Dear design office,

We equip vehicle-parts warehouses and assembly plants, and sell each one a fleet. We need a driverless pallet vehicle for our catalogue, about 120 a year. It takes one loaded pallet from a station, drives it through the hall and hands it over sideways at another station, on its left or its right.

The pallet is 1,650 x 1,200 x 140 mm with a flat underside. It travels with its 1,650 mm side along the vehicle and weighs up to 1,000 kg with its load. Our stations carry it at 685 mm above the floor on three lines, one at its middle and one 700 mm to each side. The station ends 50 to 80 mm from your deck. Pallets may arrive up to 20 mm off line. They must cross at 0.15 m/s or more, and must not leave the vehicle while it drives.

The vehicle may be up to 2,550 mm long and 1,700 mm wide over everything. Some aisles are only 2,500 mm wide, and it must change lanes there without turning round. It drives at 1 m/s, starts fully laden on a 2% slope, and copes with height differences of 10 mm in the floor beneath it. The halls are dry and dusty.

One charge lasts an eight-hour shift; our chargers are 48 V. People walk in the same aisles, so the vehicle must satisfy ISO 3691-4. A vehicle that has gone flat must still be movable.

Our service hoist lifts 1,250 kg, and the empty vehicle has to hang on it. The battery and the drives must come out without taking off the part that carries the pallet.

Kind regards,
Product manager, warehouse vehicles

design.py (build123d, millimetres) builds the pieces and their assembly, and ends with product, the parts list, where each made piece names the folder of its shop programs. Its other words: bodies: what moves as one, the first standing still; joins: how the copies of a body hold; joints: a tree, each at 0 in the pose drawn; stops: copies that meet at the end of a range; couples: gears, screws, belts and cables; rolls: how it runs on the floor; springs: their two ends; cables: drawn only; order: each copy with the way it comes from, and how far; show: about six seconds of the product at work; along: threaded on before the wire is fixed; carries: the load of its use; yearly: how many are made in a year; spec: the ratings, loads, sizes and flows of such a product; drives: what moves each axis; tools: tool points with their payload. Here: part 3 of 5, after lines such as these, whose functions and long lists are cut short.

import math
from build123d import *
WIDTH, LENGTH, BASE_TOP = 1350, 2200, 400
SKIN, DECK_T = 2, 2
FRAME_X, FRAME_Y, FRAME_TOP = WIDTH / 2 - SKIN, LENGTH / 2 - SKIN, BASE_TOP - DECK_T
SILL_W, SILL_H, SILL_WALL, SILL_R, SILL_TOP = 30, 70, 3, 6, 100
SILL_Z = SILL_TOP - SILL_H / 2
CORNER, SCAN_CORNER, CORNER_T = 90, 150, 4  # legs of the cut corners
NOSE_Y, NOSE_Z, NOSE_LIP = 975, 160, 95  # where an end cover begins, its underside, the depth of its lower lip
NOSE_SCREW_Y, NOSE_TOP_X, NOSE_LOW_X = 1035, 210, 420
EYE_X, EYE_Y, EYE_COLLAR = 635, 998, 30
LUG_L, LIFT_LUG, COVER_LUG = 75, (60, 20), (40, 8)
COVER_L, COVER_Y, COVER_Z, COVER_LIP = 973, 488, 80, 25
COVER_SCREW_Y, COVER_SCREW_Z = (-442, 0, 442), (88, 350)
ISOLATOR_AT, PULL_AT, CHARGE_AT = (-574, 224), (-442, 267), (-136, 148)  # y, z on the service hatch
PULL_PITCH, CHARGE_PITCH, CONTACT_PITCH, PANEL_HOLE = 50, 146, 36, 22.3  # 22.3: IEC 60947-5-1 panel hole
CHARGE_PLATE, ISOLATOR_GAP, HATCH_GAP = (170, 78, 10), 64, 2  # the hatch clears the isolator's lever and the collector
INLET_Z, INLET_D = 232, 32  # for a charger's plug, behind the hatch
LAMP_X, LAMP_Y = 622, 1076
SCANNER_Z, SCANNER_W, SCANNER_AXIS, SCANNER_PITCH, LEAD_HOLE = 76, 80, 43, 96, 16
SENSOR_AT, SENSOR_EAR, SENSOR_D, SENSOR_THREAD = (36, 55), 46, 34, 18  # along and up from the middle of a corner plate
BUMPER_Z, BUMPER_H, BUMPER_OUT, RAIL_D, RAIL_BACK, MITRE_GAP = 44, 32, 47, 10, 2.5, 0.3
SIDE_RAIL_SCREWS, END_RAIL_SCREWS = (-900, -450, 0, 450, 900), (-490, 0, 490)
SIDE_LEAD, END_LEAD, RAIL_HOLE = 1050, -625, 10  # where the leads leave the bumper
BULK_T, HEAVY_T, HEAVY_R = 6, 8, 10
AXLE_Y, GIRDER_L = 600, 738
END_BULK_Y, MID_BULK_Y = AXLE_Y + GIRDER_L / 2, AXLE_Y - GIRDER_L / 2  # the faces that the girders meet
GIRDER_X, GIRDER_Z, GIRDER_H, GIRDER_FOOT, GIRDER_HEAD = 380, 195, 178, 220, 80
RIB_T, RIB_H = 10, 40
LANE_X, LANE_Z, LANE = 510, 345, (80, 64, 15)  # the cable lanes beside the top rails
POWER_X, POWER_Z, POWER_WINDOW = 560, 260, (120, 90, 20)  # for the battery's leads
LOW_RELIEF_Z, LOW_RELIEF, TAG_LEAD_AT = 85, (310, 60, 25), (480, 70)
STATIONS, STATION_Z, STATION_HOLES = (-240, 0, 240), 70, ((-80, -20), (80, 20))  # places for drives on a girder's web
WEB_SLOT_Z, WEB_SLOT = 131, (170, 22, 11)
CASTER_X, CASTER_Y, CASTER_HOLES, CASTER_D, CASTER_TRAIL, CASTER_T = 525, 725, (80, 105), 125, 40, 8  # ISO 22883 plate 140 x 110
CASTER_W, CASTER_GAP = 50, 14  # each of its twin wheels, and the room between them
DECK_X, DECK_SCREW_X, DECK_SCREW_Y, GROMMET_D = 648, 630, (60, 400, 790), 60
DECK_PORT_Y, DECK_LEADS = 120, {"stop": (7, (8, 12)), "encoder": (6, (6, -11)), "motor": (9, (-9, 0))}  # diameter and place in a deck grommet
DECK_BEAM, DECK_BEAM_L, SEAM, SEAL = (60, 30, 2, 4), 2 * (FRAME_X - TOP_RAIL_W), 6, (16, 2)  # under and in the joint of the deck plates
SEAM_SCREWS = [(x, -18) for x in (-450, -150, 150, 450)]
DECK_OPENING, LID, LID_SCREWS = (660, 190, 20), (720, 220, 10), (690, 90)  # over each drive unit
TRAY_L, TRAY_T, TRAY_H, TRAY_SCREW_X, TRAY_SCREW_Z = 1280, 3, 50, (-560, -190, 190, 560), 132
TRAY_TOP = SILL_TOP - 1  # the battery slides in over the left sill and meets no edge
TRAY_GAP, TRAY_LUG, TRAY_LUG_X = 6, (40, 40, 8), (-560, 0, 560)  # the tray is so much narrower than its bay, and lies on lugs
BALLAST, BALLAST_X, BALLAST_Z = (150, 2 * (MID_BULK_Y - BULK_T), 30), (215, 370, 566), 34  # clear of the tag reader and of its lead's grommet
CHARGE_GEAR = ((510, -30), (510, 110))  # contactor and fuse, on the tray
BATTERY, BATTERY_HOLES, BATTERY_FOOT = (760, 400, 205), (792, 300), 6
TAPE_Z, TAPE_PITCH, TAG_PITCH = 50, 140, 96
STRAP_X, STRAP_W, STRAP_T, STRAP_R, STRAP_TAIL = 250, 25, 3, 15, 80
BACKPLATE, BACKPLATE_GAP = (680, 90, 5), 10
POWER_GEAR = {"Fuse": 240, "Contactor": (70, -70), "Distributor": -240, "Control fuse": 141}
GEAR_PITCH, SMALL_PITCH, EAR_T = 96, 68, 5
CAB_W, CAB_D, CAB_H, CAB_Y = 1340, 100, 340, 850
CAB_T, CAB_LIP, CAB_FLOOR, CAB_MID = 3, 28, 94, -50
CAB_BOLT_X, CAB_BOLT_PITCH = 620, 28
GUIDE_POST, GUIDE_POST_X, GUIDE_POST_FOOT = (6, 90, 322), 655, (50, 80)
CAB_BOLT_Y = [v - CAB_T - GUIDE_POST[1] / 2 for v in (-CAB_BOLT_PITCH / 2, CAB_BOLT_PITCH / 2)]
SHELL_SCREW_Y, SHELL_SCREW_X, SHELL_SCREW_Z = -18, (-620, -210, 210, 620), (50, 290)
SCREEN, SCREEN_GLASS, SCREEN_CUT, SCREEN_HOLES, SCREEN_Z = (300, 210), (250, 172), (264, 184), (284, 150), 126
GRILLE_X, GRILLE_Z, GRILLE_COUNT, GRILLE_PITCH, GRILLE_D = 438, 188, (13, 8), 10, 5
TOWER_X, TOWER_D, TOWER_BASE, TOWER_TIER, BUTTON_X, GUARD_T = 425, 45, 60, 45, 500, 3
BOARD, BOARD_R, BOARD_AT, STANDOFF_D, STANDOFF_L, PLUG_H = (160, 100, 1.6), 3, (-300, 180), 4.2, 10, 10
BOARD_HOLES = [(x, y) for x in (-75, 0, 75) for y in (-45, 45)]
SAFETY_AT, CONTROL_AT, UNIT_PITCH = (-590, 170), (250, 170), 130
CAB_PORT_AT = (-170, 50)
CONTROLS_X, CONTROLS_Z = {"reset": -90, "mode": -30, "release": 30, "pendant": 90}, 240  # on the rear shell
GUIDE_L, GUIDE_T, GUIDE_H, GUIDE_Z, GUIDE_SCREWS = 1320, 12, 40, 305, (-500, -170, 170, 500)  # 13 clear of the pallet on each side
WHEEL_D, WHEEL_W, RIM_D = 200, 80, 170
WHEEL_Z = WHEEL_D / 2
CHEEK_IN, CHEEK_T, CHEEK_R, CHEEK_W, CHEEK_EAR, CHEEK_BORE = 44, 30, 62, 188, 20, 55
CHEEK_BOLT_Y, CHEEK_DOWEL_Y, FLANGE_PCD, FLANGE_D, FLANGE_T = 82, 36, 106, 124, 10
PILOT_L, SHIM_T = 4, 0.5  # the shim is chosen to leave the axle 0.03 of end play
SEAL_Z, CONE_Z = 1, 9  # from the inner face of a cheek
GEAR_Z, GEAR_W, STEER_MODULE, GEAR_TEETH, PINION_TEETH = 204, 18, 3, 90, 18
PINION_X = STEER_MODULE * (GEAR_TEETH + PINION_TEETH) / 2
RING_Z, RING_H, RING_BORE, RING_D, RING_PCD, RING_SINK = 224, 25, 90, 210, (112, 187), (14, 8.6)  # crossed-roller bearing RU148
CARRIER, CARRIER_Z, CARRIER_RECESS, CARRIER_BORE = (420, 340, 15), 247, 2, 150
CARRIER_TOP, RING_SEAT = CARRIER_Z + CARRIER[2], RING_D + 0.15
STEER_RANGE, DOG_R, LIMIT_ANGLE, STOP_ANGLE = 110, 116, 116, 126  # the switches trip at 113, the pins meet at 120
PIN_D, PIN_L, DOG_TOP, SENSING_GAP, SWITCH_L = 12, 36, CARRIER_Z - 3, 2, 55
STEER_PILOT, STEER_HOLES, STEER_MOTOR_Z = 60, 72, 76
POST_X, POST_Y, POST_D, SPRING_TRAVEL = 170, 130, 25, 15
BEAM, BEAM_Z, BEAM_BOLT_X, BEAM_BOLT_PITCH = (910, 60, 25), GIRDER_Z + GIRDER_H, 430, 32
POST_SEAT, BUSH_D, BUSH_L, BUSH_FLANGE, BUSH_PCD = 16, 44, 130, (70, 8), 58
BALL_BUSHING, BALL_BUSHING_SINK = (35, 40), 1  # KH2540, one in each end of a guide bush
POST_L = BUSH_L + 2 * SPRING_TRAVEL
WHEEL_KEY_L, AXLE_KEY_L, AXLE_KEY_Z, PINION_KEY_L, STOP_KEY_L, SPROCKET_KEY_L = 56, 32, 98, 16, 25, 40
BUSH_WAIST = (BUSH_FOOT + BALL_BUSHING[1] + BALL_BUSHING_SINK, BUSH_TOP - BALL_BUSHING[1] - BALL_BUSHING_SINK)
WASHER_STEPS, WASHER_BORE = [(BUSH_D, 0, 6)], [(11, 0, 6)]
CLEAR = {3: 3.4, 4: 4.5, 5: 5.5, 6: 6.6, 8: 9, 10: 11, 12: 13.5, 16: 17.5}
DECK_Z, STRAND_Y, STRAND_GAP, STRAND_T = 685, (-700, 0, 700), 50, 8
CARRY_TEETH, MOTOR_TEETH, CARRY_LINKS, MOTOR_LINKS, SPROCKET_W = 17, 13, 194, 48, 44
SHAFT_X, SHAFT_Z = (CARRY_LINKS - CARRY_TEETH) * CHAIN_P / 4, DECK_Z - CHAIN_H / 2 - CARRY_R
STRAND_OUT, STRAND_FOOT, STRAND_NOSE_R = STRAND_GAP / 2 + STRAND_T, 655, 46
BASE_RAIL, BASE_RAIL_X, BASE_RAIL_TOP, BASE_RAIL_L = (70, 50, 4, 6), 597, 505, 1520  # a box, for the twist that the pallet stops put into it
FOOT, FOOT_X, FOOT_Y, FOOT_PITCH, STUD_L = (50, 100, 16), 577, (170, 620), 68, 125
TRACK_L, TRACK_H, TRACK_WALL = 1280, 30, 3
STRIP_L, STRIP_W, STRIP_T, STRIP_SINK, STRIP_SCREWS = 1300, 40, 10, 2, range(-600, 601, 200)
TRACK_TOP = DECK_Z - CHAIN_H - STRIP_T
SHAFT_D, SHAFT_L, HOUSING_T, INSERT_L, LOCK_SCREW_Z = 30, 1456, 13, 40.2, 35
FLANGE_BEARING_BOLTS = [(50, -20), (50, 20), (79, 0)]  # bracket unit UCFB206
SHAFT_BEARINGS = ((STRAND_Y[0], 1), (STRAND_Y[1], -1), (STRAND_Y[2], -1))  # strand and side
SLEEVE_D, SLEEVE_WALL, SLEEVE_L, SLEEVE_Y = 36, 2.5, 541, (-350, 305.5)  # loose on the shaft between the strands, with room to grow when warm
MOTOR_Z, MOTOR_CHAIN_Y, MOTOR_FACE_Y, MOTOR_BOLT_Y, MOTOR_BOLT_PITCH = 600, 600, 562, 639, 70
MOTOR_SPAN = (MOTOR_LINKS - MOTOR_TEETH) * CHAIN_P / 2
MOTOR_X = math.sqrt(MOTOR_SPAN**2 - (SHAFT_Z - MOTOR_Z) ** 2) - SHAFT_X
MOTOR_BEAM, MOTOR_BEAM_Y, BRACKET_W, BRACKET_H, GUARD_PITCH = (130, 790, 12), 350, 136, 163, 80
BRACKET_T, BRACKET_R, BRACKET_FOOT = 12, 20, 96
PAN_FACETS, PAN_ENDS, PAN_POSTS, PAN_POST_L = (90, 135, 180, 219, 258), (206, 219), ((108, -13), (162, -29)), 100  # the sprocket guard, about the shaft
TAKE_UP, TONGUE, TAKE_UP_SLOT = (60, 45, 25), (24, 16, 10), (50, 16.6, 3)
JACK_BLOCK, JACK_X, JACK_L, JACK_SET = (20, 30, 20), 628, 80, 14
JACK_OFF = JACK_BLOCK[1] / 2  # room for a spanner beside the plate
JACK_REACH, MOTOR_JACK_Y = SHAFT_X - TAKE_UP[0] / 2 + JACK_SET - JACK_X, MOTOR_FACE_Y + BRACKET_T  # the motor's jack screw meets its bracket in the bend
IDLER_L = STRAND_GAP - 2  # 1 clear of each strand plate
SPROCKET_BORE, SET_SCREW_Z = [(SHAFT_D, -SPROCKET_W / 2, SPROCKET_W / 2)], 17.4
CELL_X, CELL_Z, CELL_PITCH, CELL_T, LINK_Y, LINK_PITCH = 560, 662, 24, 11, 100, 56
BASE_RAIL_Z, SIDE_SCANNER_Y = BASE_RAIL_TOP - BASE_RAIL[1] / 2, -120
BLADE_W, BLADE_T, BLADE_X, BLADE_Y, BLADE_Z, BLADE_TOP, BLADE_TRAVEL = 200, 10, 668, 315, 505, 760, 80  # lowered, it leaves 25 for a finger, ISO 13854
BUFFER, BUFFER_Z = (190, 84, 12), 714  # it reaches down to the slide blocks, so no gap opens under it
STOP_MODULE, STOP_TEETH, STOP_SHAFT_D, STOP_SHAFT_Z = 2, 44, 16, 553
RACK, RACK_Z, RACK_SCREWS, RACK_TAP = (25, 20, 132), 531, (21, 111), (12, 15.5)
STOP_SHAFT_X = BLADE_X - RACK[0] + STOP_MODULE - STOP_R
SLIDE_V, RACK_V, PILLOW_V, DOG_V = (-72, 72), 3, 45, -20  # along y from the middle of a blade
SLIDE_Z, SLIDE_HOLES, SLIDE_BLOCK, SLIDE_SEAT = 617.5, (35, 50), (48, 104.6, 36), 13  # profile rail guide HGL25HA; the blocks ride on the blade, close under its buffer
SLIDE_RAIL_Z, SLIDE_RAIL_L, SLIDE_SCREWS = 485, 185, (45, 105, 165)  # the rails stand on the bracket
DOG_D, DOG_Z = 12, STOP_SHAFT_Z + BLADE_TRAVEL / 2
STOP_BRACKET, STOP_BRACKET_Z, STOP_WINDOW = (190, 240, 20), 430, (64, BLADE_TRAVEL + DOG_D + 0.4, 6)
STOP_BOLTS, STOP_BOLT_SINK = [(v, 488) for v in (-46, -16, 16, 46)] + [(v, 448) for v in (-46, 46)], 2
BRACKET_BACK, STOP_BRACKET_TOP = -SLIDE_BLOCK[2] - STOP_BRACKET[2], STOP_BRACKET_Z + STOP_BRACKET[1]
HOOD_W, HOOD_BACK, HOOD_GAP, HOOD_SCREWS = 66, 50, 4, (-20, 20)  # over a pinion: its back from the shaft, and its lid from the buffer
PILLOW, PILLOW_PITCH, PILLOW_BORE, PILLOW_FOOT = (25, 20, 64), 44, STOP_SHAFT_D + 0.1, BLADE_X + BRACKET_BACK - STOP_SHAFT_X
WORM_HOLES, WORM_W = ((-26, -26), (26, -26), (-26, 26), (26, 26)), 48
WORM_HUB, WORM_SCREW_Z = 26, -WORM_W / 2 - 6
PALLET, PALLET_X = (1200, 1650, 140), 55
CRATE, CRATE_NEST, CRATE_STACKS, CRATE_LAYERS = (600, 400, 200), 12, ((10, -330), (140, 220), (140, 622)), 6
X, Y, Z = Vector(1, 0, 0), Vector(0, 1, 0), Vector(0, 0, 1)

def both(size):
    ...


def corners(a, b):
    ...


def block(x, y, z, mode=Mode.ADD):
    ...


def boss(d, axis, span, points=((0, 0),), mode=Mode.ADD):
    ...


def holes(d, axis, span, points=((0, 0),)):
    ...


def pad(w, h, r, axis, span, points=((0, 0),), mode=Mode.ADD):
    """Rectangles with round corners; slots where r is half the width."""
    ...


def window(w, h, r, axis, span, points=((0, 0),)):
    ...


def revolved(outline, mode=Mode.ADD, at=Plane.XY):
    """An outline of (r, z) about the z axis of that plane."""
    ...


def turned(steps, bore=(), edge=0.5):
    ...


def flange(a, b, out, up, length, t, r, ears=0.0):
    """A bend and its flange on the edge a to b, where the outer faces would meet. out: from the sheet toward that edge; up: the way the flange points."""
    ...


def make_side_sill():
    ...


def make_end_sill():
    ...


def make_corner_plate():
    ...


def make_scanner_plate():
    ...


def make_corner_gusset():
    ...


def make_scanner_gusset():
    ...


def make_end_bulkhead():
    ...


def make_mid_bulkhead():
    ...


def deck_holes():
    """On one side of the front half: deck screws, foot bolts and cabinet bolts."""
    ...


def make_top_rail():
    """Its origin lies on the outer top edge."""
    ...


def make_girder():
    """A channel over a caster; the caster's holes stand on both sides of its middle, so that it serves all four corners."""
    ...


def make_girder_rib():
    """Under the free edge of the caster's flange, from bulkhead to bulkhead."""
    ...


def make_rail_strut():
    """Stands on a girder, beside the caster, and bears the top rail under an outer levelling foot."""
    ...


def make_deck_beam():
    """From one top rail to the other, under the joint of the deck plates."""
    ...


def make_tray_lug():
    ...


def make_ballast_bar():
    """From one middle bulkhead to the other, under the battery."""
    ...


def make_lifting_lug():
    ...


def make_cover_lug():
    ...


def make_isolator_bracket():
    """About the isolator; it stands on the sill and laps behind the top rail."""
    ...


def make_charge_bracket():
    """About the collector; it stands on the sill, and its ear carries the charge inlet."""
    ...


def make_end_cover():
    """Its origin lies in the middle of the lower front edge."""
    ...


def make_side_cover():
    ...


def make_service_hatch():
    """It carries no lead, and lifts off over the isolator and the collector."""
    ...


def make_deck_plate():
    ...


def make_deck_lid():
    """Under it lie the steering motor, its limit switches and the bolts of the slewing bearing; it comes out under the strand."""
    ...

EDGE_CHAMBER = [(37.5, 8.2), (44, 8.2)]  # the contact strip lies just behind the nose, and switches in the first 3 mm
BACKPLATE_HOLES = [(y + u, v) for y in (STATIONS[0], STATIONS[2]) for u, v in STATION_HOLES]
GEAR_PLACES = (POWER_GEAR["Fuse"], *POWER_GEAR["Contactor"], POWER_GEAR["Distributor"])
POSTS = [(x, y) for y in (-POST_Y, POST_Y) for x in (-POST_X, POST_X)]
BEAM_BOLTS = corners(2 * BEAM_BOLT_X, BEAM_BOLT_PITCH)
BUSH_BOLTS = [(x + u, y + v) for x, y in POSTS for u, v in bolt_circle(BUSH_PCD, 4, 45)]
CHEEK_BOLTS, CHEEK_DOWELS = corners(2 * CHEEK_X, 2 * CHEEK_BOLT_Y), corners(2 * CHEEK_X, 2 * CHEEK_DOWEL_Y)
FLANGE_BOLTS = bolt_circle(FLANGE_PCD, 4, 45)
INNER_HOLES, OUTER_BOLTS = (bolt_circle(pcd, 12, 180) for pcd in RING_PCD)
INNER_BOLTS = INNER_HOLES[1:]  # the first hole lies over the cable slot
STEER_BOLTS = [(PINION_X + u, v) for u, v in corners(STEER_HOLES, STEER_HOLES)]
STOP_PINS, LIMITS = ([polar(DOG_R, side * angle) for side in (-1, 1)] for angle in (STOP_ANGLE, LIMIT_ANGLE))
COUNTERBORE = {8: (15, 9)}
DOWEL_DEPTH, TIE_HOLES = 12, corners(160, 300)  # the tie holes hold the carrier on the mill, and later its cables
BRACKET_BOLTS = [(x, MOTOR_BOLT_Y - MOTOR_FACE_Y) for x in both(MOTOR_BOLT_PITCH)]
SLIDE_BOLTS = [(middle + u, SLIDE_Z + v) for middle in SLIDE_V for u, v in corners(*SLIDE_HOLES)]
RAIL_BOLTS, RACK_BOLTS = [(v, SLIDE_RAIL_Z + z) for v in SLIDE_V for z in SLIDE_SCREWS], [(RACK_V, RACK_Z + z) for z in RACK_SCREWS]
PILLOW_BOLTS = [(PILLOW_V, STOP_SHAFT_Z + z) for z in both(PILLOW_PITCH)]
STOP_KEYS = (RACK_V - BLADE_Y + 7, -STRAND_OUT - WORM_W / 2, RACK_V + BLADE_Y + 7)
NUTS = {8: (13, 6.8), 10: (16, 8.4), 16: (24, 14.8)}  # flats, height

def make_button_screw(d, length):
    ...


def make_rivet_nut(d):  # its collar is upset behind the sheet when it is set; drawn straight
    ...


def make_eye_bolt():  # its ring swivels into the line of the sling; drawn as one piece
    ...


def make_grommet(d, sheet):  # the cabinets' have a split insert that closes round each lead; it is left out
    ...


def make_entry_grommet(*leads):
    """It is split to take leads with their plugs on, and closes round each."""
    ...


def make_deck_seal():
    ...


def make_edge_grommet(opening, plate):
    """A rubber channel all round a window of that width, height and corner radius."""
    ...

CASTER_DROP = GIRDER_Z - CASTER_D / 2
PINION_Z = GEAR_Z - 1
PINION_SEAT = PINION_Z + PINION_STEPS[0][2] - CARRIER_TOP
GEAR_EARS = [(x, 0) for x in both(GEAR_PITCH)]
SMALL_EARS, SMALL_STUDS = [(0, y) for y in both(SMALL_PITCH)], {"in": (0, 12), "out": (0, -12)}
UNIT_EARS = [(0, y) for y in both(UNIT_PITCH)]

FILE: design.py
def make_limit_switch():
    with BuildPart() as part:
        turned([(12, 0, 45), (9, 45, SWITCH_L)], edge=0)
    return part.part


def make_corner_lamp():
    with BuildPart() as part:
        pad(64, 30, 15, "Z", (0, 16))
        fillet(part.edges().group_by(Axis.Z)[-1], 6)
        boss(12, "Z", (-14, 0))
    return part.part


def neck(length=16):
    boss(22, "Z", (-length, 0))


def make_stop_button():
    """It bears on its guard."""
    with BuildPart() as part:
        revolved([(0, 0), (15, 0), (15, 8), (11, 10), (11, 20), (20, 22), (20, 30), (14, 34), (0, 35)])
        neck(20)
        boss(20, "Z", (-50, -20))
    return part.part


def make_button_guard():
    with BuildPart() as part:
        revolved([(PANEL_HOLE / 2, 0), (29, 0), (32, 42), (29, 42), (26, GUARD_T), (PANEL_HOLE / 2, GUARD_T)])
        window(40, 80, 14, "Y", both(70), [(0, 54)])
    return part.part


def panel_unit():
    """The bezel, neck and contacts of a 22 mm control."""
    turned([(29, 0, 6)], edge=1)
    neck(14)
    boss(20, "Z", (-44, -14))


def make_push_button():
    with BuildPart() as part:
        panel_unit()
        boss(22, "Z", (6, 9))
    return part.part


def make_mode_switch():
    with BuildPart() as part:
        panel_unit()
        boss(18, "Z", (6, 12))
        pad(20, 2, 1, "Z", (12, 30))
    return part.part


def make_pendant_socket():
    with BuildPart() as part:
        panel_unit()
        boss(24, "Z", (6, 14))
        holes(18, "Z", (2, 14))
    return part.part


def make_tower_base():
    with BuildPart() as part:
        turned([(TOWER_D, 0, TOWER_BASE)], edge=1)
        neck()
    return part.part


def make_tower_tier():
    with BuildPart() as part:
        turned([(TOWER_D, 0, TOWER_TIER)], edge=1)
    return part.part


def make_antenna():
    with BuildPart() as part:
        boss(50, "Z", (0, 16))
        fillet(part.edges().group_by(Axis.Z)[-1], 8)
        neck()
    return part.part


def make_screen_case():
    with BuildPart() as part:
        pad(*SCREEN, 6, "Z", (0, 10))
        chamfer(part.edges().group_by(Axis.Z)[-1], 1.5)
        pad(SCREEN_CUT[0] - 2, SCREEN_CUT[1] - 2, 4, "Z", (-36, 0))
        window(*SCREEN_GLASS, 2, "Z", (7, 10))
        holes(4, "Z", (0, 8), corners(*SCREEN_HOLES))
    return part.part


def make_screen_glass():
    with BuildPart() as part:
        pad(*SCREEN_GLASS, 2, "Z", (7, 9))
    return part.part


def make_isolator():
    """A battery switch that is put through its panel from behind; z = 0 is the panel's outer face."""
    with BuildPart() as part:
        boss(46, "Z", (-42, -CORNER_T))
        boss(22, "Z", (-CORNER_T, 12))
        boss(16, "Z", (-52, -42), [(-12, 0), (12, 0)])
        holes(10, "Z", (0, 12))
    return part.part


def make_isolator_key():
    with BuildPart() as part:
        boss(10, "Z", (2, 12))
        boss(18, "Z", (12, 16))
        pad(52, 12, 5, "Z", (16, 26))
    return part.part


def make_hatch_pull():
    with BuildPart() as part:
        pad(20, 66, 6, "Z", (0, 14))
        window(36, 18, 4, "X", both(20))
        holes(4, "Z", (0, 9), [(0, y) for y in both(PULL_PITCH)])
    return part.part


def make_charge_plate():
    with BuildPart() as part:
        pad(*CHARGE_PLATE[:2], 6, "Z", (0, CHARGE_PLATE[2]))
        pad(110, 46, 6, "Z", (-24, 0))
        window(120, 16, 3, "Z", (6, 10), [(0, y) for y in both(CONTACT_PITCH)])
        holes(5, "Z", (0, 8.5), [(x, 0) for x in both(CHARGE_PITCH)])
    return part.part


def make_charge_contact():
    with BuildPart() as part:
        pad(120, 16, 3, "Z", (6, 11))
    return part.part


def make_charge_inlet():
    """Its two poles lie deep in their shrouds."""
    with BuildPart() as part:
        turned([(INLET_D, -34, 0), (INLET_D + 10, 0, 5)], edge=1)
        holes(9, "Z", (-22, 5), [(-7, 0), (7, 0)])
    return part.part


def make_contact_strip(reach):
    """It runs on into the mitres."""
    back = EDGE_CHAMBER[0][0]
    with BuildPart() as part:
        block((back, back + 6), both(2 * (reach + 36)), both(16))
    return part.part


def make_earth_strap():
    """About its screw. Its tail drags on the floor, with length to wear."""
    a, b = both(STRAP_W)
    with BuildPart() as part:
        block((a, b), (STRAP_R + STRAP_T - TAPE_Z, b), (0, STRAP_T))
        flange((a, -TAPE_Z, STRAP_T), (b, -TAPE_Z, STRAP_T), -Y, -Z, STRAP_TAIL, STRAP_T, STRAP_R)
        holes(CLEAR[6], "Z", (0, STRAP_T))
    return part.part


# The load


def make_pallet():
    w, l, h = PALLET
    bay = (l - 30) / 4
    with BuildPart() as part:
        block(both(w), both(l), (0, h))
        window(bay - 30, h - 42, 3, "X", both(w), [((k - 1.5) * bay, h / 2 - 2) for k in range(4)])
    return part.part


def make_pallet_tag():
    with BuildPart() as part:
        pad(125, 70, 3, "Z", (0, 2))
    return part.part


def make_crate():
    l, w, h = CRATE
    with BuildPart() as part:
        pad(l - 24, w - 24, 8, "Z", (0, h))
        for rim in ((CRATE_NEST, CRATE_NEST + 14), (h - 26, h)):
            pad(l, w, 14, "Z", rim)
        with BuildSketch(Plane.XY.offset(CRATE_NEST)):
            with Locations((-270, 0), (-190, 0), (190, 0), (270, 0)):
                Rectangle(6, w - 2)
            with Locations((0, -170), (0, -110), (0, 110), (0, 170)):
                Rectangle(l - 2, 6)
        extrude(amount=h - 2 * CRATE_NEST)
        window(l - 32, w - 32, 5, "Z", (4, h))
        window(l - 23, w - 23, 8, "Z", (h - CRATE_NEST, h))
        window(110, 28, 12, "X", both(l), [(0, h - 50)])
    return part.part


# Where the copies stand

ENDS = (Location(), Rot(0, 0, 180))
SIDES = (-1, 1)


def twice(*places):
    """The front half's places, then the rear half's."""
    return [end * place for end in ENDS for place in places]


def pointing(point, way):
    return Location(Plane(point, z_dir=way))


def facing(point, way):
    return Location(Plane(point, X, way))


def upright(point, way):
    """z looks that way and y is up."""
    return Location(Plane(point, Z.cross(way).normalized(), way))


def on(place, points, z=0.0):
    return [place * Pos(x, y, z) for x, y in points]


def under(place, points, z=0.0):
    return [place * Pos(x, y, z) * FLIP for x, y in points]


def each(places, points, z=0.0, how=on):
    return [spot for place in places for spot in how(place, points, z)]


FLIP, ALONG_Y, MIDDLE = Rot(180, 0, 0), Rot(-90, 0, 0), [(0, 0)]
SCAN_PLATE = upright((SCAN_CORNER / 2 - FRAME_X, SCAN_CORNER / 2 - FRAME_Y, SILL_Z), -X - Y)
SCANNER = SCAN_PLATE * Pos(0, SCANNER_Z - SILL_Z, CORNER_T)
CORNER_PLATE = upright((FRAME_X - CORNER / 2, CORNER / 2 - FRAME_Y, SILL_Z), X - Y)
CORNER_SENSOR = CORNER_PLATE * Pos(*SENSOR_AT, CORNER_T)
SIDE_BUMPER, END_BUMPER = Pos(FRAME_X, 0, BUMPER_Z), Pos(0, -FRAME_Y, BUMPER_Z) * Rot(0, 0, -90)
END_BULKHEAD, MID_BULKHEAD = upright((0, -END_BULK_Y, 0), -Y), upright((0, -MID_BULK_Y, 0), Y)
RIGHT_GIRDER, LEFT_GIRDER = Pos(GIRDER_X, -AXLE_Y, GIRDER_Z), Pos(-GIRDER_X, -AXLE_Y, GIRDER_Z) * ENDS[1]
CASTERS = [Pos(x, y, GIRDER_Z) for y in (-CASTER_Y, CASTER_Y) for x in (-CASTER_X, CASTER_X)]
station = lambda girder, k: girder * upright((HEAVY_T, STATIONS[k], STATION_Z), X)
STOP_DRIVER, TRACTION_DRIVE, STEERING_DRIVE = (station(LEFT_GIRDER, k) for k in range(3))
CONVEYOR_DRIVE, CONVERTER = (ENDS[1] * station(RIGHT_GIRDER, k) for k in (1, 2))
POWER_PLATE = station(RIGHT_GIRDER, 1) * Pos(0, 0, BACKPLATE_GAP)
FUSE, CONTACTOR_1, CONTACTOR_2, DISTRIBUTOR = on(POWER_PLATE, [(x, 0) for x in GEAR_PLACES], BACKPLATE[2])
CONTROL_FUSE = POWER_PLATE * Pos(POWER_GEAR["Control fuse"], 0, BACKPLATE[2])
PACK, TAG_READER = Pos(0, 0, TRAY_TOP), facing((0, 0, TRAY_TOP - TRAY_T), -Z)
CHARGE_CONTACTOR, CHARGE_FUSE = (Pos(*at, TRAY_TOP) * Rot(0, 0, -90) for at in CHARGE_GEAR)
TAPE, STRAP = upright((0, -NOSE_Y, TAPE_Z), -Y), upright((STRAP_X, -END_BULK_Y, TAPE_Z), Y)
ISOLATOR, CHARGE = (upright((FRAME_X - HEAVY_T, *at), X) for at in (ISOLATOR_AT, CHARGE_AT))
PULL, LID_PLACE = upright((WIDTH / 2, *PULL_AT), X), Pos(0, -AXLE_Y, BASE_TOP)
INLET, DECK_PORT = CHARGE * Pos(0, INLET_Z - CHARGE_AT[1]), Pos(LANE_X, -DECK_PORT_Y, FRAME_TOP)
LAMPS = [facing((side * LAMP_X, -LAMP_Y, NOSE_Z), -Z) for side in SIDES]

CABINET = Pos(0, -CAB_Y, BASE_TOP)
WALL, CAB_TOP = CABINET * upright((0, -CAB_T, 0), -Y), CABINET * Pos(0, CAB_MID, CAB_H)
SAFETY, CONTROL, SOUNDER = on(WALL, [SAFETY_AT, CONTROL_AT, (GRILLE_X, GRILLE_Z)])
IO_BOARD = WALL * Pos(*BOARD_AT, STANDOFF_L - CAB_T)
DISPLAY = CABINET * upright((0, -CAB_D, SCREEN_Z), -Y)
CONTROLS = {name: ENDS[1] * CABINET * upright((x, -CAB_D, CONTROLS_Z), -Y) for name, x in CONTROLS_X.items()}
BUTTONS, TOWER = [(-BUTTON_X, 0), (BUTTON_X, 0)], [(TOWER_X, 0)]

UNIT = Pos(0, -AXLE_Y, 0)
AXLE = UNIT * Pos(0, 0, WHEEL_Z) * Rot(0, -90, 0)
CHEEKS = [AXLE * Pos(0, 0, CHEEK_IN), AXLE * FLIP * Pos(0, 0, CHEEK_IN)]
TRACTION, CAP = each(CHEEKS, MIDDLE, CHEEK_T)
STEERING = UNIT * Pos(PINION_X, 0, CARRIER_TOP)
STEERING_MOTOR, PINION = STEERING * Pos(0, 0, STEER_MOTOR_Z) * Rot(0, 90, 0), STEERING * Rot(0, 0, 180 / PINION_TEETH)

FEET = [Pos(side * FOOT_X, -y, BASE_TOP) for side in SIDES for y in FOOT_Y]
MAIN_SHAFT = Pos(-SHAFT_X, 0, SHAFT_Z) * ALONG_Y
FLANGE_BEARINGS = [facing((-SHAFT_X, y + side * STRAND_OUT, SHAFT_Z), Y * side) for y, side in SHAFT_BEARINGS]
IDLERS = [Pos(SHAFT_X, y, SHAFT_Z) * ALONG_Y for y in STRAND_Y]
TAKE_UPS = [facing((SHAFT_X, y + side * IDLER_L / 2, SHAFT_Z), Y * side) for y in STRAND_Y for side in SIDES]
JACKS = [Pos(JACK_X, y + side * (STRAND_OUT + JACK_OFF), SHAFT_Z) for y in STRAND_Y for side in SIDES]

JACKS.append(Pos(MOTOR_X - BRACKET_W / 2 - JACK_REACH, MOTOR_JACK_Y, BASE_RAIL_TOP + JACK_OFF) * ALONG_Y)
GEARMOTOR, MOTOR_FOOT = facing((MOTOR_X, MOTOR_FACE_Y, MOTOR_Z), -Y), Pos(MOTOR_X, MOTOR_FACE_Y, BASE_RAIL_TOP)
MOTOR_SPROCKETS = [MAIN_SHAFT * Pos(0, 0, MOTOR_CHAIN_Y), Pos(MOTOR_X, MOTOR_CHAIN_Y, MOTOR_Z) * ALONG_Y]
DRIVE_SPROCKETS = [MAIN_SHAFT * Pos(0, 0, y) for y in STRAND_Y]
PAN = Pos(-SHAFT_X, STRAND_Y[2] - STRAND_OUT - PAN_POST_L - SKIN, SHAFT_Z)
PAN_SCREWS = [PAN * pointing((x, 0, z), -Y) for x, z in PAN_POSTS]
MOTOR_CHAIN = Pos((MOTOR_X - SHAFT_X) / 2, MOTOR_CHAIN_Y, (MOTOR_Z + SHAFT_Z) / 2) * Rot(0, math.degrees(math.asin((SHAFT_Z - MOTOR_Z) / MOTOR_SPAN)), 0)
CELLS = [upright((side * CELL_X, STRAND_Y[0] + STRAND_OUT, CELL_Z), Y) for side in SIDES]
LINK, SIDE_SCANNER = upright((BASE_RAIL_X, LINK_Y, BASE_RAIL_Z), X), upright((BASE_RAIL_X, SIDE_SCANNER_Y, BASE_RAIL_Z), X) * ENDS[1]
STOP_SHAFT, WORM = Pos(STOP_SHAFT_X, 0, STOP_SHAFT_Z) * ALONG_Y, Pos(STOP_SHAFT_X, STOP_KEYS[1], STOP_SHAFT_Z)
BLADES = [upright((BLADE_X, y, 0), X) for y in (-BLADE_Y, BLADE_Y)]
STOP_PINIONS = [STOP_SHAFT * Pos(0, 0, y + RACK_V) for y in (-BLADE_Y, BLADE_Y)]
set_screw = lambda hub, shaft, length: hub * pointing((0, -shaft / 2 - length, SET_SCREW_Z), -Y)
cover_screws = lambda x, z: twice(*[pointing((x, side * COVER_Y + y, z), X) for side in SIDES for y in COVER_SCREW_Y])
SHELL_SCREWS = twice(*on(CABINET, [(x, SHELL_SCREW_Y) for x in SHELL_SCREW_X], CAB_H), *[CABINET * pointing((side * CAB_W / 2, SHELL_SCREW_Y, z), X * side) for side in SIDES for z in SHELL_SCREW_Z])
GUIDE_NUTS = twice(*[CABINET * pointing((x, 0, GUIDE_Z), Y) for x in GUIDE_SCREWS])

PLACES = {
    "Side sill": twice(Pos(FRAME_X - SILL_W / 2, 0, SILL_Z)),
    "End sill": twice(Pos(0, SILL_W / 2 - FRAME_Y, SILL_Z)),
    "Corner plate": twice(CORNER_PLATE),
    "Scanner plate": twice(SCAN_PLATE),
    "End bulkhead": twice(END_BULKHEAD),
    "Mid bulkhead": twice(MID_BULKHEAD),
    "Top rail": twice(Pos(FRAME_X, 0, FRAME_TOP)),
    "Girder": twice(LEFT_GIRDER, RIGHT_GIRDER),
    "Girder rib": twice(*[girder * Pos(GIRDER_FOOT - RIB_T / 2, 0, -RIB_H / 2) for girder in (LEFT_GIRDER, RIGHT_GIRDER)]),
    "Rail strut": twice(*[Pos(side * FOOT_X, -FOOT_Y[1], GIRDER_Z + HEAVY_T) for side in SIDES]),
    "Deck beam": [Pos(0, 0, FRAME_TOP - DECK_BEAM[1] / 2)],
    "Tray lug": twice(*[Pos(x, BULK_T - MID_BULK_Y, TRAY_TOP - TRAY_T) for x in TRAY_LUG_X]),
    "Ballast bar": [Pos(side * x, 0, BALLAST_Z) for side in SIDES for x in BALLAST_X],
    "Corner gusset": twice(Pos(FRAME_X, -FRAME_Y, SILL_TOP - SILL_H) * Rot(0, 0, 90)),
    "Scanner gusset": twice(Pos(-FRAME_X, -FRAME_Y, SILL_TOP - SILL_H)),
    "Lifting lug": twice(*[Pos(side * EYE_X, -NOSE_Y, BASE_TOP - SKIN) for side in SIDES]),
    "Cover lug": twice(*[Pos(side * x, -NOSE_Y, z) for x, z in ((NOSE_TOP_X, BASE_TOP - SKIN), (NOSE_LOW_X, NOSE_Z + SKIN + COVER_LUG[1])) for side in SIDES]),
    "Isolator bracket": [ISOLATOR * Pos(0, 0, -CORNER_T)],
    "Charge bracket": [CHARGE * Pos(0, 0, -CORNER_T)],
    "End cover": twice(Pos(0, -LENGTH / 2, NOSE_Z)),
    "End cover screw": twice(*[pointing((side * x, -NOSE_SCREW_Y, z), way) for x, z, way in ((EYE_X, BASE_TOP, Z), (NOSE_TOP_X, BASE_TOP, Z), (NOSE_LOW_X, NOSE_Z, -Z)) for side in SIDES]),
    "Eye bolt": twice(Pos(-EYE_X, -EYE_Y, BASE_TOP - SKIN) * Rot(0, 0, 90), Pos(EYE_X, -EYE_Y, BASE_TOP - SKIN)),
    "Service hatch": [Pos(WIDTH / 2, -COVER_Y, BASE_TOP)],
    "Side cover": twice(*[Pos(WIDTH / 2, side * COVER_Y, BASE_TOP) for side in SIDES])[1:],
    "Side cover screw": cover_screws(WIDTH / 2, COVER_SCREW_Z[1]),
    "Sill screw": cover_screws(WIDTH / 2, COVER_SCREW_Z[0]),
    "Sill nut": cover_screws(FRAME_X, COVER_SCREW_Z[0]),
    "Deck plate": twice(Pos(0, 0, FRAME_TOP)),
    "Deck screw": twice(*[Pos(side * x, y, BASE_TOP) for side in SIDES for x, y in deck_holes()[0]]),
    "Seam screw": twice(*on(Location(), SEAM_SCREWS, BASE_TOP)),
    "Seam nut": twice(*on(Location(), SEAM_SCREWS, FRAME_TOP)),
    "Deck seal": [Pos(0, 0, FRAME_TOP)],
    "Deck lid": twice(LID_PLACE),
    "Lid screw": twice(*on(LID_PLACE, corners(*LID_SCREWS), DECK_T)),
    "Lid nut": twice(*on(LID_PLACE, corners(*LID_SCREWS))),
    "Deck grommet": [DECK_PORT],
    "Motor grommet": [ENDS[1] * DECK_PORT],
    "Grommet": twice(*on(CABINET, [(side * LANE_X, CAB_MID) for side in SIDES]), WALL * Pos(*CAB_PORT_AT, -CAB_T)),
    "Lead grommet": twice(SCAN_PLATE * Pos(0, BUMPER_Z - SILL_Z)),
    "Bulkhead grommet": on(MID_BULKHEAD, [TAG_LEAD_AT]),
    "Lane grommet": each(twice(END_BULKHEAD) + twice(MID_BULKHEAD), [(side * LANE_X, LANE_Z) for side in SIDES]),
    "Power grommet": each(twice(MID_BULKHEAD), [(side * POWER_X, POWER_Z) for side in SIDES]),
    "Web grommet": twice(LEFT_GIRDER * upright((0, 0, WEB_SLOT_Z), X)),
    "Side bumper rail": twice(SIDE_BUMPER),
    "End bumper rail": twice(END_BUMPER),
    "Side bumper": twice(SIDE_BUMPER),
    "End bumper": twice(END_BUMPER),
    "Side contact strip": twice(SIDE_BUMPER),
    "End contact strip": twice(END_BUMPER),
    "Bumper screw": twice(*[rail * pointing((RAIL_BACK, y, 0), X) for rail, screws in ((SIDE_BUMPER, SIDE_RAIL_SCREWS), (END_BUMPER, END_RAIL_SCREWS)) for y in screws]),
    "Rail grommet": [end * rail * pointing((0, lead, 0), X) for rail, lead in ((SIDE_BUMPER, SIDE_LEAD), (END_BUMPER, END_LEAD)) for end in ENDS],
    "Scanner": twice(SCANNER),
    "Scanner screw": twice(*on(SCANNER, [(x, 0) for x in both(SCANNER_PITCH)], EAR_T)),
    "Corner sensor": twice(CORNER_SENSOR),
    "Sensor nut": twice(*under(CORNER_SENSOR, MIDDLE, -CORNER_T)),
    "Side scanner": twice(SIDE_SCANNER),
    "Side scanner screw": twice(*on(SIDE_SCANNER, [(x, 0) for x in both(SCANNER_PITCH)], EAR_T)),
    "Corner lamp": twice(*LAMPS),
    "Lamp nut": twice(*each(LAMPS, MIDDLE, -SKIN, under)),
    "Tape sensor": twice(TAPE),
    "Tape sensor screw": twice(*under(TAPE, [(x, 0) for x in both(TAPE_PITCH)], -BULK_T)),
    "Earth strap": [ENDS[1] * STRAP],
    "Strap screw": [ENDS[1] * STRAP * Pos(0, 0, STRAP_T)],
    "Isolator": [ISOLATOR],
    "Isolator nut": [ISOLATOR],
    "Isolator key": [ISOLATOR * Rot(0, 0, 30)],
    "Hatch pull": [PULL],
    "Pull screw": under(PULL, [(0, y) for y in both(PULL_PITCH)], -SKIN),
    "Charge plate": [CHARGE],
    "Charge contact": on(CHARGE, [(0, y) for y in both(CONTACT_PITCH)]),
    "Charge plate screw": under(CHARGE, [(x, 0) for x in both(CHARGE_PITCH)], -CORNER_T),
    "Charge inlet": [INLET],
    "Inlet nut": under(INLET, MIDDLE, -CORNER_T),
    "Caster plate": CASTERS,
    "Caster fork": CASTERS,
    "Caster wheel": [caster * Pos(side * (CASTER_GAP + CASTER_W) / 2, CASTER_TRAIL, -CASTER_DROP) * Rot(0, 90, 0) for caster in CASTERS for side in SIDES],
    "Caster bolt": each(CASTERS, corners(*CASTER_HOLES), -CASTER_T, under),
    "Caster nut": each(CASTERS, corners(*CASTER_HOLES), HEAVY_T),
    "Battery tray": [Pos(0, 0, TRAY_TOP - TRAY_T)],
    "Tray screw": [pointing((x, BULK_T + TRAY_T - MID_BULK_Y, TRAY_SCREW_Z), Y) for x in TRAY_SCREW_X],
    "Battery": [PACK],
    "Battery bolt": on(PACK, corners(*BATTERY_HOLES), BATTERY_FOOT),
    "Battery nut": on(PACK, corners(*BATTERY_HOLES)),
    "Tag reader": [TAG_READER],
    "Tag reader screw": on(TAG_READER, [(0, y) for y in both(TAG_PITCH)], EAR_T),
    "Traction drive": twice(TRACTION_DRIVE),
    "Steering drive": twice(STEERING_DRIVE),
    "Stop driver": twice(STOP_DRIVER),
    "Conveyor drive": [CONVEYOR_DRIVE],
    "Converter": [CONVERTER],
    "Drive screw": each([*twice(TRACTION_DRIVE, STEERING_DRIVE, STOP_DRIVER), CONVEYOR_DRIVE, CONVERTER], STATION_HOLES, EAR_T),
    "Backplate": [POWER_PLATE],
    "Backplate spacer": on(POWER_PLATE, BACKPLATE_HOLES, -BACKPLATE_GAP),
    "Backplate screw": on(POWER_PLATE, BACKPLATE_HOLES, BACKPLATE[2]),
    "Fuse": [FUSE],
    "Control fuse": [CONTROL_FUSE],
    "Charge fuse": [CHARGE_FUSE],
    "Contactor": [CONTACTOR_1, CONTACTOR_2],
    "Charge contactor": [CHARGE_CONTACTOR],
    "Distributor": [DISTRIBUTOR],
    "Power gear screw": each([FUSE, CONTACTOR_1, CONTACTOR_2, DISTRIBUTOR], GEAR_EARS, EAR_T) + on(CONTROL_FUSE, SMALL_EARS, EAR_T),
    "Charge gear screw": each([CHARGE_CONTACTOR, CHARGE_FUSE], GEAR_EARS, EAR_T),
    "Charge gear nut": each([CHARGE_CONTACTOR, CHARGE_FUSE], GEAR_EARS),
    "Cabinet chassis": twice(CABINET),
    "Guide post": twice(*[CABINET * Pos(side * GUIDE_POST_X, sum(CAB_BOLT_Y) / 2, CAB_T) * turn for side, turn in zip((1, -1), ENDS)]),
    "Cabinet bolt": twice(*on(CABINET, [(side * CAB_BOLT_X, y) for y in CAB_BOLT_Y for side in SIDES], CAB_T + GUIDE_POST[0])),
    "Front shell": [CABINET],
    "Rear shell": [ENDS[1] * CABINET],
    "Shell screw": SHELL_SCREWS,
    "Shell nut": each(SHELL_SCREWS, MIDDLE, -SKIN),
    "Pallet guide": twice(CABINET * Pos(0, 0, GUIDE_Z)),
    "Guide screw": each(GUIDE_NUTS, MIDDLE, GUIDE_T - STRIP_SINK),
    "Guide nut": GUIDE_NUTS,
    "IO board": twice(IO_BOARD),
    "Board standoff": twice(*on(IO_BOARD, BOARD_HOLES, -STANDOFF_L)),
    "Board screw": twice(*on(IO_BOARD, BOARD_HOLES, BOARD[2])),
    "Safety controller": twice(SAFETY),
    "Vehicle controller": [CONTROL],
    "Radio": [ENDS[1] * CONTROL],
    "Sounder": twice(SOUNDER),
    "Grille membrane": twice(CABINET * upright((GRILLE_X, SKIN - CAB_D, GRILLE_Z), Y)),
    "Unit screw": twice(*each([SAFETY, CONTROL, SOUNDER], UNIT_EARS, EAR_T)),
    "Screen case": [DISPLAY],
    "Screen glass": [DISPLAY],
    "Screen screw": under(DISPLAY, corners(*SCREEN_HOLES), -SKIN),
    "Button guard": twice(*on(CAB_TOP, BUTTONS)),
    "Stop button": twice(*on(CAB_TOP, BUTTONS, GUARD_T)),
    "Tower base": twice(*on(CAB_TOP, TOWER)),
    "Green tier": twice(*on(CAB_TOP, TOWER, TOWER_BASE)),
    "Amber tier": twice(*on(CAB_TOP, TOWER, TOWER_BASE + TOWER_TIER)),
    "Red tier": twice(*on(CAB_TOP, TOWER, TOWER_BASE + 2 * TOWER_TIER)),
    "Panel nut": twice(*under(CAB_TOP, BUTTONS + TOWER, -SKIN)),
    "Antenna": [ENDS[1] * CAB_TOP],
    "Antenna nut": under(ENDS[1] * CAB_TOP, MIDDLE, -SKIN),
    "Reset button": [CONTROLS["reset"]],
    "Mode switch": [CONTROLS["mode"]],
    "Brake release": [CONTROLS["release"]],
    "Pendant socket": [CONTROLS["pendant"]],
    "Control nut": each(CONTROLS.values(), MIDDLE, -SKIN, under),
    "Post beam": twice(*on(UNIT, [(0, y) for y in (-POST_Y, POST_Y)], BEAM_Z)),
    "Beam bolt": twice(*on(UNIT, [(x, y + v) for y in (-POST_Y, POST_Y) for x, v in BEAM_BOLTS], FRAME_TOP - COUNTERBORE[8][1])),
    "Post": twice(*on(UNIT, POSTS, BEAM_Z)),
    "Post screw": twice(*on(UNIT, POSTS, FRAME_TOP)),
    "Rebound washer": twice(*under(UNIT, POSTS, BEAM_Z - POST_L)),
    "Rebound screw": twice(*under(UNIT, POSTS, BEAM_Z - POST_L - WASHER_STEPS[0][2])),
    "Spring": twice(*on(UNIT, POSTS, CARRIER_TOP)),
    "Guide bush": twice(*on(UNIT, POSTS, CARRIER_Z)),
    "Ball bushing": twice(*[UNIT * Pos(x, y, CARRIER_Z + z) for z in (BUSH_WAIST[0] - BALL_BUSHING[1], BUSH_WAIST[1]) for x, y in POSTS]),
    "Bush screw": twice(*under(UNIT, BUSH_BOLTS, CARRIER_Z - BUSH_FLANGE[1])),
    "Carrier plate": twice(UNIT * Pos(0, 0, CARRIER_Z)),
    "Stop pin": twice(*on(UNIT, STOP_PINS, CARRIER_TOP - PIN_L)),
    "Limit switch": twice(*on(UNIT, LIMITS, DOG_TOP + SENSING_GAP)),
    "Switch nut": twice(*on(UNIT, LIMITS, CARRIER_TOP)),
    "Slewing outer ring": twice(UNIT * Pos(0, 0, RING_Z)),
    "Slewing inner ring": twice(UNIT * Pos(0, 0, RING_Z)),
    "Outer ring bolt": twice(*under(UNIT, OUTER_BOLTS, RING_Z + RING_SINK[1])),
    "Inner ring bolt": twice(*on(UNIT, INNER_BOLTS, RING_Z + RING_H - RING_SINK[1])),
    "Steering reducer": twice(STEERING),
    "Steering output": twice(PINION),
    "Steering stator": twice(STEERING_MOTOR),
    "Steering rotor": twice(STEERING_MOTOR),
    "Steering motor screw": twice(*on(UNIT, STEER_BOLTS, CARRIER_TOP + FLANGE_T)),
    "Steering pinion": twice(PINION * Pos(0, 0, PINION_Z - CARRIER_TOP)),
    "Pinion key": twice(PINION * Pos(0, 0, PINION_SEAT - 10)),
    "Pinion washer": twice(*under(PINION, MIDDLE, PINION_Z - CARRIER_TOP)),
    "Pinion screw": twice(*under(PINION, MIDDLE, PINION_Z - CARRIER_TOP - 2)),
    "Steering gear": twice(UNIT * Pos(0, 0, GEAR_Z)),
    "Steering dog": twice(UNIT * Pos(DOG_R, 0, DOG_TOP - PIN_L)),
    "Cheek": twice(*CHEEKS),
    "Cheek dowel": twice(*on(UNIT, CHEEK_DOWELS, GEAR_Z - DOWEL_DEPTH + 1)),
    "Cheek bolt": twice(*under(UNIT, CHEEK_BOLTS, GEAR_Z - CHEEK_EAR)),
    "Lip seal": twice(*each(CHEEKS, MIDDLE, SEAL_Z)),
    "Bearing cone": twice(*each(CHEEKS, MIDDLE, CONE_Z)),
    "Bearing cup": twice(*each(CHEEKS, MIDDLE, CONE_Z)),
    "Bearing shim": twice(CAP * Pos(0, 0, -PILOT_L)),
    "Bearing cap": twice(CAP),
    "Flange screw": twice(*each([TRACTION, CAP], FLANGE_BOLTS, FLANGE_T)),
    "Axle": twice(AXLE),
    "Axle spacer": twice(AXLE * Pos(0, 0, WHEEL_W / 2)),
    "Wheel key": twice(AXLE),
    "Axle key": twice(AXLE * Pos(0, 0, AXLE_KEY_Z)),
    "Tyre": twice(AXLE),
    "Wheel centre": twice(AXLE),
    **{f"Traction {name}": twice(TRACTION) for name in ("reducer", "output", "stator", "rotor", "brake", "encoder")},
    "Foot plate": twice(*FEET),
    "Foot bolt": twice(*each(FEET, [(0, y) for y in both(FOOT_PITCH)], FOOT[2])),
    "Stud": twice(*each(FEET, MIDDLE, STUD_L + 0.5)),
    "Foot nut": twice(*each(FEET, MIDDLE, FOOT[2])),
    "Levelling nut": twice(*each(FEET, MIDDLE, BASE_RAIL_TOP - BASE_RAIL[1] - NUTS[16][1] - BASE_TOP)),
    "Top nut": twice(*each(FEET, MIDDLE, BASE_RAIL_TOP - BASE_TOP)),
    "Base rail": twice(Pos(BASE_RAIL_X - BASE_RAIL[0] / 2, 0, BASE_RAIL_Z)),
    "Stop pad": twice(*each(BLADES, [(0, STOP_BRACKET_Z)], BASE_RAIL_X - BLADE_X)),
    "Strand plate": [upright((0, y + v, SHAFT_Z), -Y) for y in STRAND_Y for v in (-STRAND_GAP / 2, STRAND_OUT)],
    "Track": [Pos(0, y, TRACK_TOP - TRACK_H / 2) for y in STRAND_Y],
    "Wear strip": [Pos(0, y, TRACK_TOP) for y in STRAND_Y],
    "Strip screw": [Pos(x, y, TRACK_TOP + STRIP_T - STRIP_SINK) for y in STRAND_Y for x in STRIP_SCREWS],
    "Motor beam": [Pos(MOTOR_X, MOTOR_BEAM_Y, BASE_RAIL_TOP - MOTOR_BEAM[2])],
    "Jack block": JACKS,
    "Jack screw": [jack * pointing((JACK_REACH - JACK_L, 0, 0), -X) for jack in JACKS],
    "Jack nut": [jack * pointing((x, 0, 0), way) for jack in JACKS for x, way in ((0, -X), (JACK_BLOCK[0], X))],
    "Take-up plate": TAKE_UPS,
    "Take-up screw": each(TAKE_UPS, MIDDLE, TONGUE[2] + TAKE_UP[2]),
    "Idler": IDLERS,
    "Idler pin": IDLERS,
    "Idler inner ring": [idler * Pos(0, 0, z) for idler in IDLERS for z in (-SPROCKET_W / 2, 10)],
    "Idler outer ring": [idler * Pos(0, 0, z) for idler in IDLERS for z in (-SPROCKET_W / 2, 10)],
    "Idler spacer": [idler * turn * Pos(0, 0, SPROCKET_W / 2) for idler in IDLERS for turn in (Location(), FLIP)],
    "Conveyor shaft": [MAIN_SHAFT],
    "Shaft sleeve": [MAIN_SHAFT * Pos(0, 0, y) for y in SLEEVE_Y],
    "Drive sprocket": DRIVE_SPROCKETS,
    "Motor sprocket": MOTOR_SPROCKETS,
    "Sprocket key": DRIVE_SPROCKETS + MOTOR_SPROCKETS,
    "Sprocket set screw": [set_screw(hub, SHAFT_D, 16) for hub in DRIVE_SPROCKETS],
    "Motor set screw": [set_screw(hub, SHAFT_D, 8) for hub in MOTOR_SPROCKETS],
    "Flange housing": FLANGE_BEARINGS,
    "Flange insert": FLANGE_BEARINGS,
    "Locking screw": [bearing * pointing((0, -SHAFT_D / 2 - 6, LOCK_SCREW_Z), -Y) for bearing in FLANGE_BEARINGS],
    "Housing screw": each(FLANGE_BEARINGS, FLANGE_BEARING_BOLTS, HOUSING_T),
    "Carrying chain": [Pos(0, y, SHAFT_Z) for y in STRAND_Y],
    "Motor chain": [MOTOR_CHAIN],
    "Motor bracket": [MOTOR_FOOT],
    "Bracket washer": on(MOTOR_FOOT, BRACKET_BOLTS, BRACKET_T),
    "Bracket bolt": on(MOTOR_FOOT, BRACKET_BOLTS, BRACKET_T + 2),
    **{f"Conveyor {name}": [GEARMOTOR] for name in ("reducer", "output", "stator", "rotor", "brake", "encoder")},
    "Conveyor motor screw": on(GEARMOTOR, FLANGE_BOLTS, FLANGE_T),
    "Chain guard": [MOTOR_FOOT * Pos(0, 0, BRACKET_H)],
    "Guard screw": on(MOTOR_FOOT, [(x, BRACKET_T / 2) for x in both(GUARD_PITCH)], BRACKET_H + SKIN),
    "Sprocket guard": [PAN],
    "Guard standoff": each(PAN_SCREWS, MIDDLE, -SKIN - PAN_POST_L),
    "Standoff screw": PAN_SCREWS,
    "Photocell": twice(*CELLS),
    "Photocell screw": twice(*each(CELLS, [(x, 0) for x in both(CELL_PITCH)], CELL_T)),
    "Optical link": twice(LINK),
    "Link screw": twice(*on(LINK, [(x, 0) for x in both(LINK_PITCH)], EAR_T)),
    "Stop shaft": twice(STOP_SHAFT),
    "Stop key": twice(*[STOP_SHAFT * Pos(0, 0, y) for y in STOP_KEYS]),
    "Stop pinion": twice(*STOP_PINIONS),
    "Pinion set screw": twice(*[set_screw(hub, STOP_SHAFT_D, 10) for hub in STOP_PINIONS]),
    "Worm case": twice(WORM),
    "Worm wheel": twice(WORM * ALONG_Y),
    "Worm set screw": twice(WORM * ALONG_Y * pointing((0, -STOP_SHAFT_D / 2 - 5, WORM_SCREW_Z), -Y)),
    "Worm screw": twice(*[WORM * pointing((x, -WORM_W / 2, z), -Y) for x, z in WORM_HOLES]),
    "Pillow block": twice(*[STOP_SHAFT * Pos(0, 0, y + PILLOW_V - PILLOW[1] / 2) for y in (-BLADE_Y, BLADE_Y)]),
    "Pillow screw": twice(*each(BLADES, PILLOW_BOLTS, BRACKET_BACK - PILLOW[0], under)),
    "Stop bracket": twice(*each(BLADES, [(0, STOP_BRACKET_Z)], BRACKET_BACK)),
    "Stop bracket bolt": twice(*each(BLADES, STOP_BOLTS, -SLIDE_BLOCK[2] - STOP_BOLT_SINK)),
    "Pinion guard": twice(*each(BLADES, [(0, STOP_BRACKET_TOP + SKIN)], STOP_SHAFT_X - HOOD_BACK - BLADE_X)),
    "Pinion guard screw": twice(*[blade * pointing((v, STOP_BRACKET_TOP + SKIN, BRACKET_BACK + STOP_BRACKET[2] / 2), Y) for blade in BLADES for v in HOOD_SCREWS]),
    "Slide block": twice(*each(BLADES, [(v, SLIDE_Z) for v in SLIDE_V], -SLIDE_BLOCK[2])),
    "Slide block screw": twice(*each(BLADES, SLIDE_BOLTS, BLADE_T)),
    "Slide rail": twice(*each(BLADES, [(v, SLIDE_RAIL_Z) for v in SLIDE_V], -SLIDE_BLOCK[2])),
    "Slide rail screw": twice(*each(BLADES, RAIL_BOLTS, SLIDE_SEAT - SLIDE_BLOCK[2])),
    "Stop blade": twice(*each(BLADES, [(0, BLADE_Z)])),
    "Buffer": twice(*each(BLADES, [(0, BUFFER_Z)], -BUFFER[2])),
    "Rack": twice(*[Pos(BLADE_X, y + RACK_V, RACK_Z) for y in (-BLADE_Y, BLADE_Y)]),
    "Rack screw": twice(*each(BLADES, RACK_BOLTS, BLADE_T)),
    "Blade dog": twice(*each(BLADES, [(DOG_V, DOG_Z)], BLADE_T, under)),
    "Pallet": [Pos(PALLET_X, 0, DECK_Z)],
    "Pallet tag": [upright((PALLET_X, -PALLET[1] / 2, DECK_Z + 88), -Y)],
    "Crate": [Pos(x, y, DECK_Z + PALLET[2] + k * (CRATE[2] - CRATE_NEST)) for k in range(CRATE_LAYERS) for x, y in CRATE_STACKS],
}


def placed(name, piece):
    return [place * piece for place in PLACES[name]]


if __name__ == "__main__":
    assembly = Compound(children=[
        *placed("Side sill", make_side_sill()),  # Side sill
        *placed("End sill", make_end_sill()),  # End sill
        *placed("Corner plate", make_corner_plate()),  # Corner plate
        *placed("Scanner plate", make_scanner_plate()),  # Scanner plate

        *placed("End bulkhead", make_end_bulkhead()),  # End bulkhead
        *placed("Mid bulkhead", make_mid_bulkhead()),  # Mid bulkhead
        *placed("Top rail", make_top_rail()),  # Top rail
        *placed("Girder", make_girder()),  # Girder
        *placed("Girder rib", make_girder_rib()),  # Girder rib
        *placed("Rail strut", make_rail_strut()),  # Rail strut
        *placed("Deck beam", make_deck_beam()),  # Deck beam
        *placed("Tray lug", make_tray_lug()),  # Tray lug
        *placed("Ballast bar", make_ballast_bar()),  # Ballast bar
        *placed("Corner gusset", make_corner_gusset()),  # Corner gusset
        *placed("Scanner gusset", make_scanner_gusset()),  # Scanner gusset
        *placed("Lifting lug", make_lifting_lug()),  # Lifting lug
        *placed("Cover lug", make_cover_lug()),  # Cover lug
        *placed("Isolator bracket", make_isolator_bracket()),  # Isolator bracket
        *placed("Charge bracket", make_charge_bracket()),  # Charge bracket
        *placed("End cover", make_end_cover()),  # End cover
        *placed("End cover screw", make_button_screw(6, 10)),  # End cover screw
        *placed("Eye bolt", make_eye_bolt()),  # Eye bolt
        *placed("Service hatch", make_service_hatch()),  # Service hatch
        *placed("Side cover", make_side_cover()),  # Side cover
        *placed("Side cover screw", make_button_screw(6, 10)),  # Side cover screw
        *placed("Sill screw", make_button_screw(6, 16)),  # Sill screw
        *placed("Sill nut", make_rivet_nut(6)),  # Sill nut
        *placed("Deck plate", make_deck_plate()),  # Deck plate
        *placed("Deck screw", make_button_screw(6, 12)),  # Deck screw
        *placed("Seam screw", make_button_screw(5, 12)),  # Seam screw
        *placed("Seam nut", make_rivet_nut(5)),  # Seam nut
        *placed("Deck seal", make_deck_seal()),  # Deck seal
        *placed("Deck lid", make_deck_lid()),  # Deck lid
        *placed("Lid screw", make_button_screw(5, 12)),  # Lid screw
        *placed("Lid nut", make_rivet_nut(5)),  # Lid nut
        *placed("Deck grommet", make_entry_grommet("stop")),  # Deck grommet
        *placed("Motor grommet", make_entry_grommet(*DECK_LEADS)),  # Motor grommet
        *placed("Grommet", make_grommet(GROMMET_D, CAB_T)),  # Grommet
        *placed("Lead grommet", make_grommet(LEAD_HOLE, CORNER_T)),  # Lead grommet
        *placed("Bulkhead grommet", make_grommet(LEAD_HOLE, BULK_T)),  # Bulkhead grommet
        *placed("Lane grommet", make_edge_grommet(LANE, BULK_T)),  # Lane grommet
        *placed("Power grommet", make_edge_grommet(POWER_WINDOW, BULK_T)),  # Power grommet
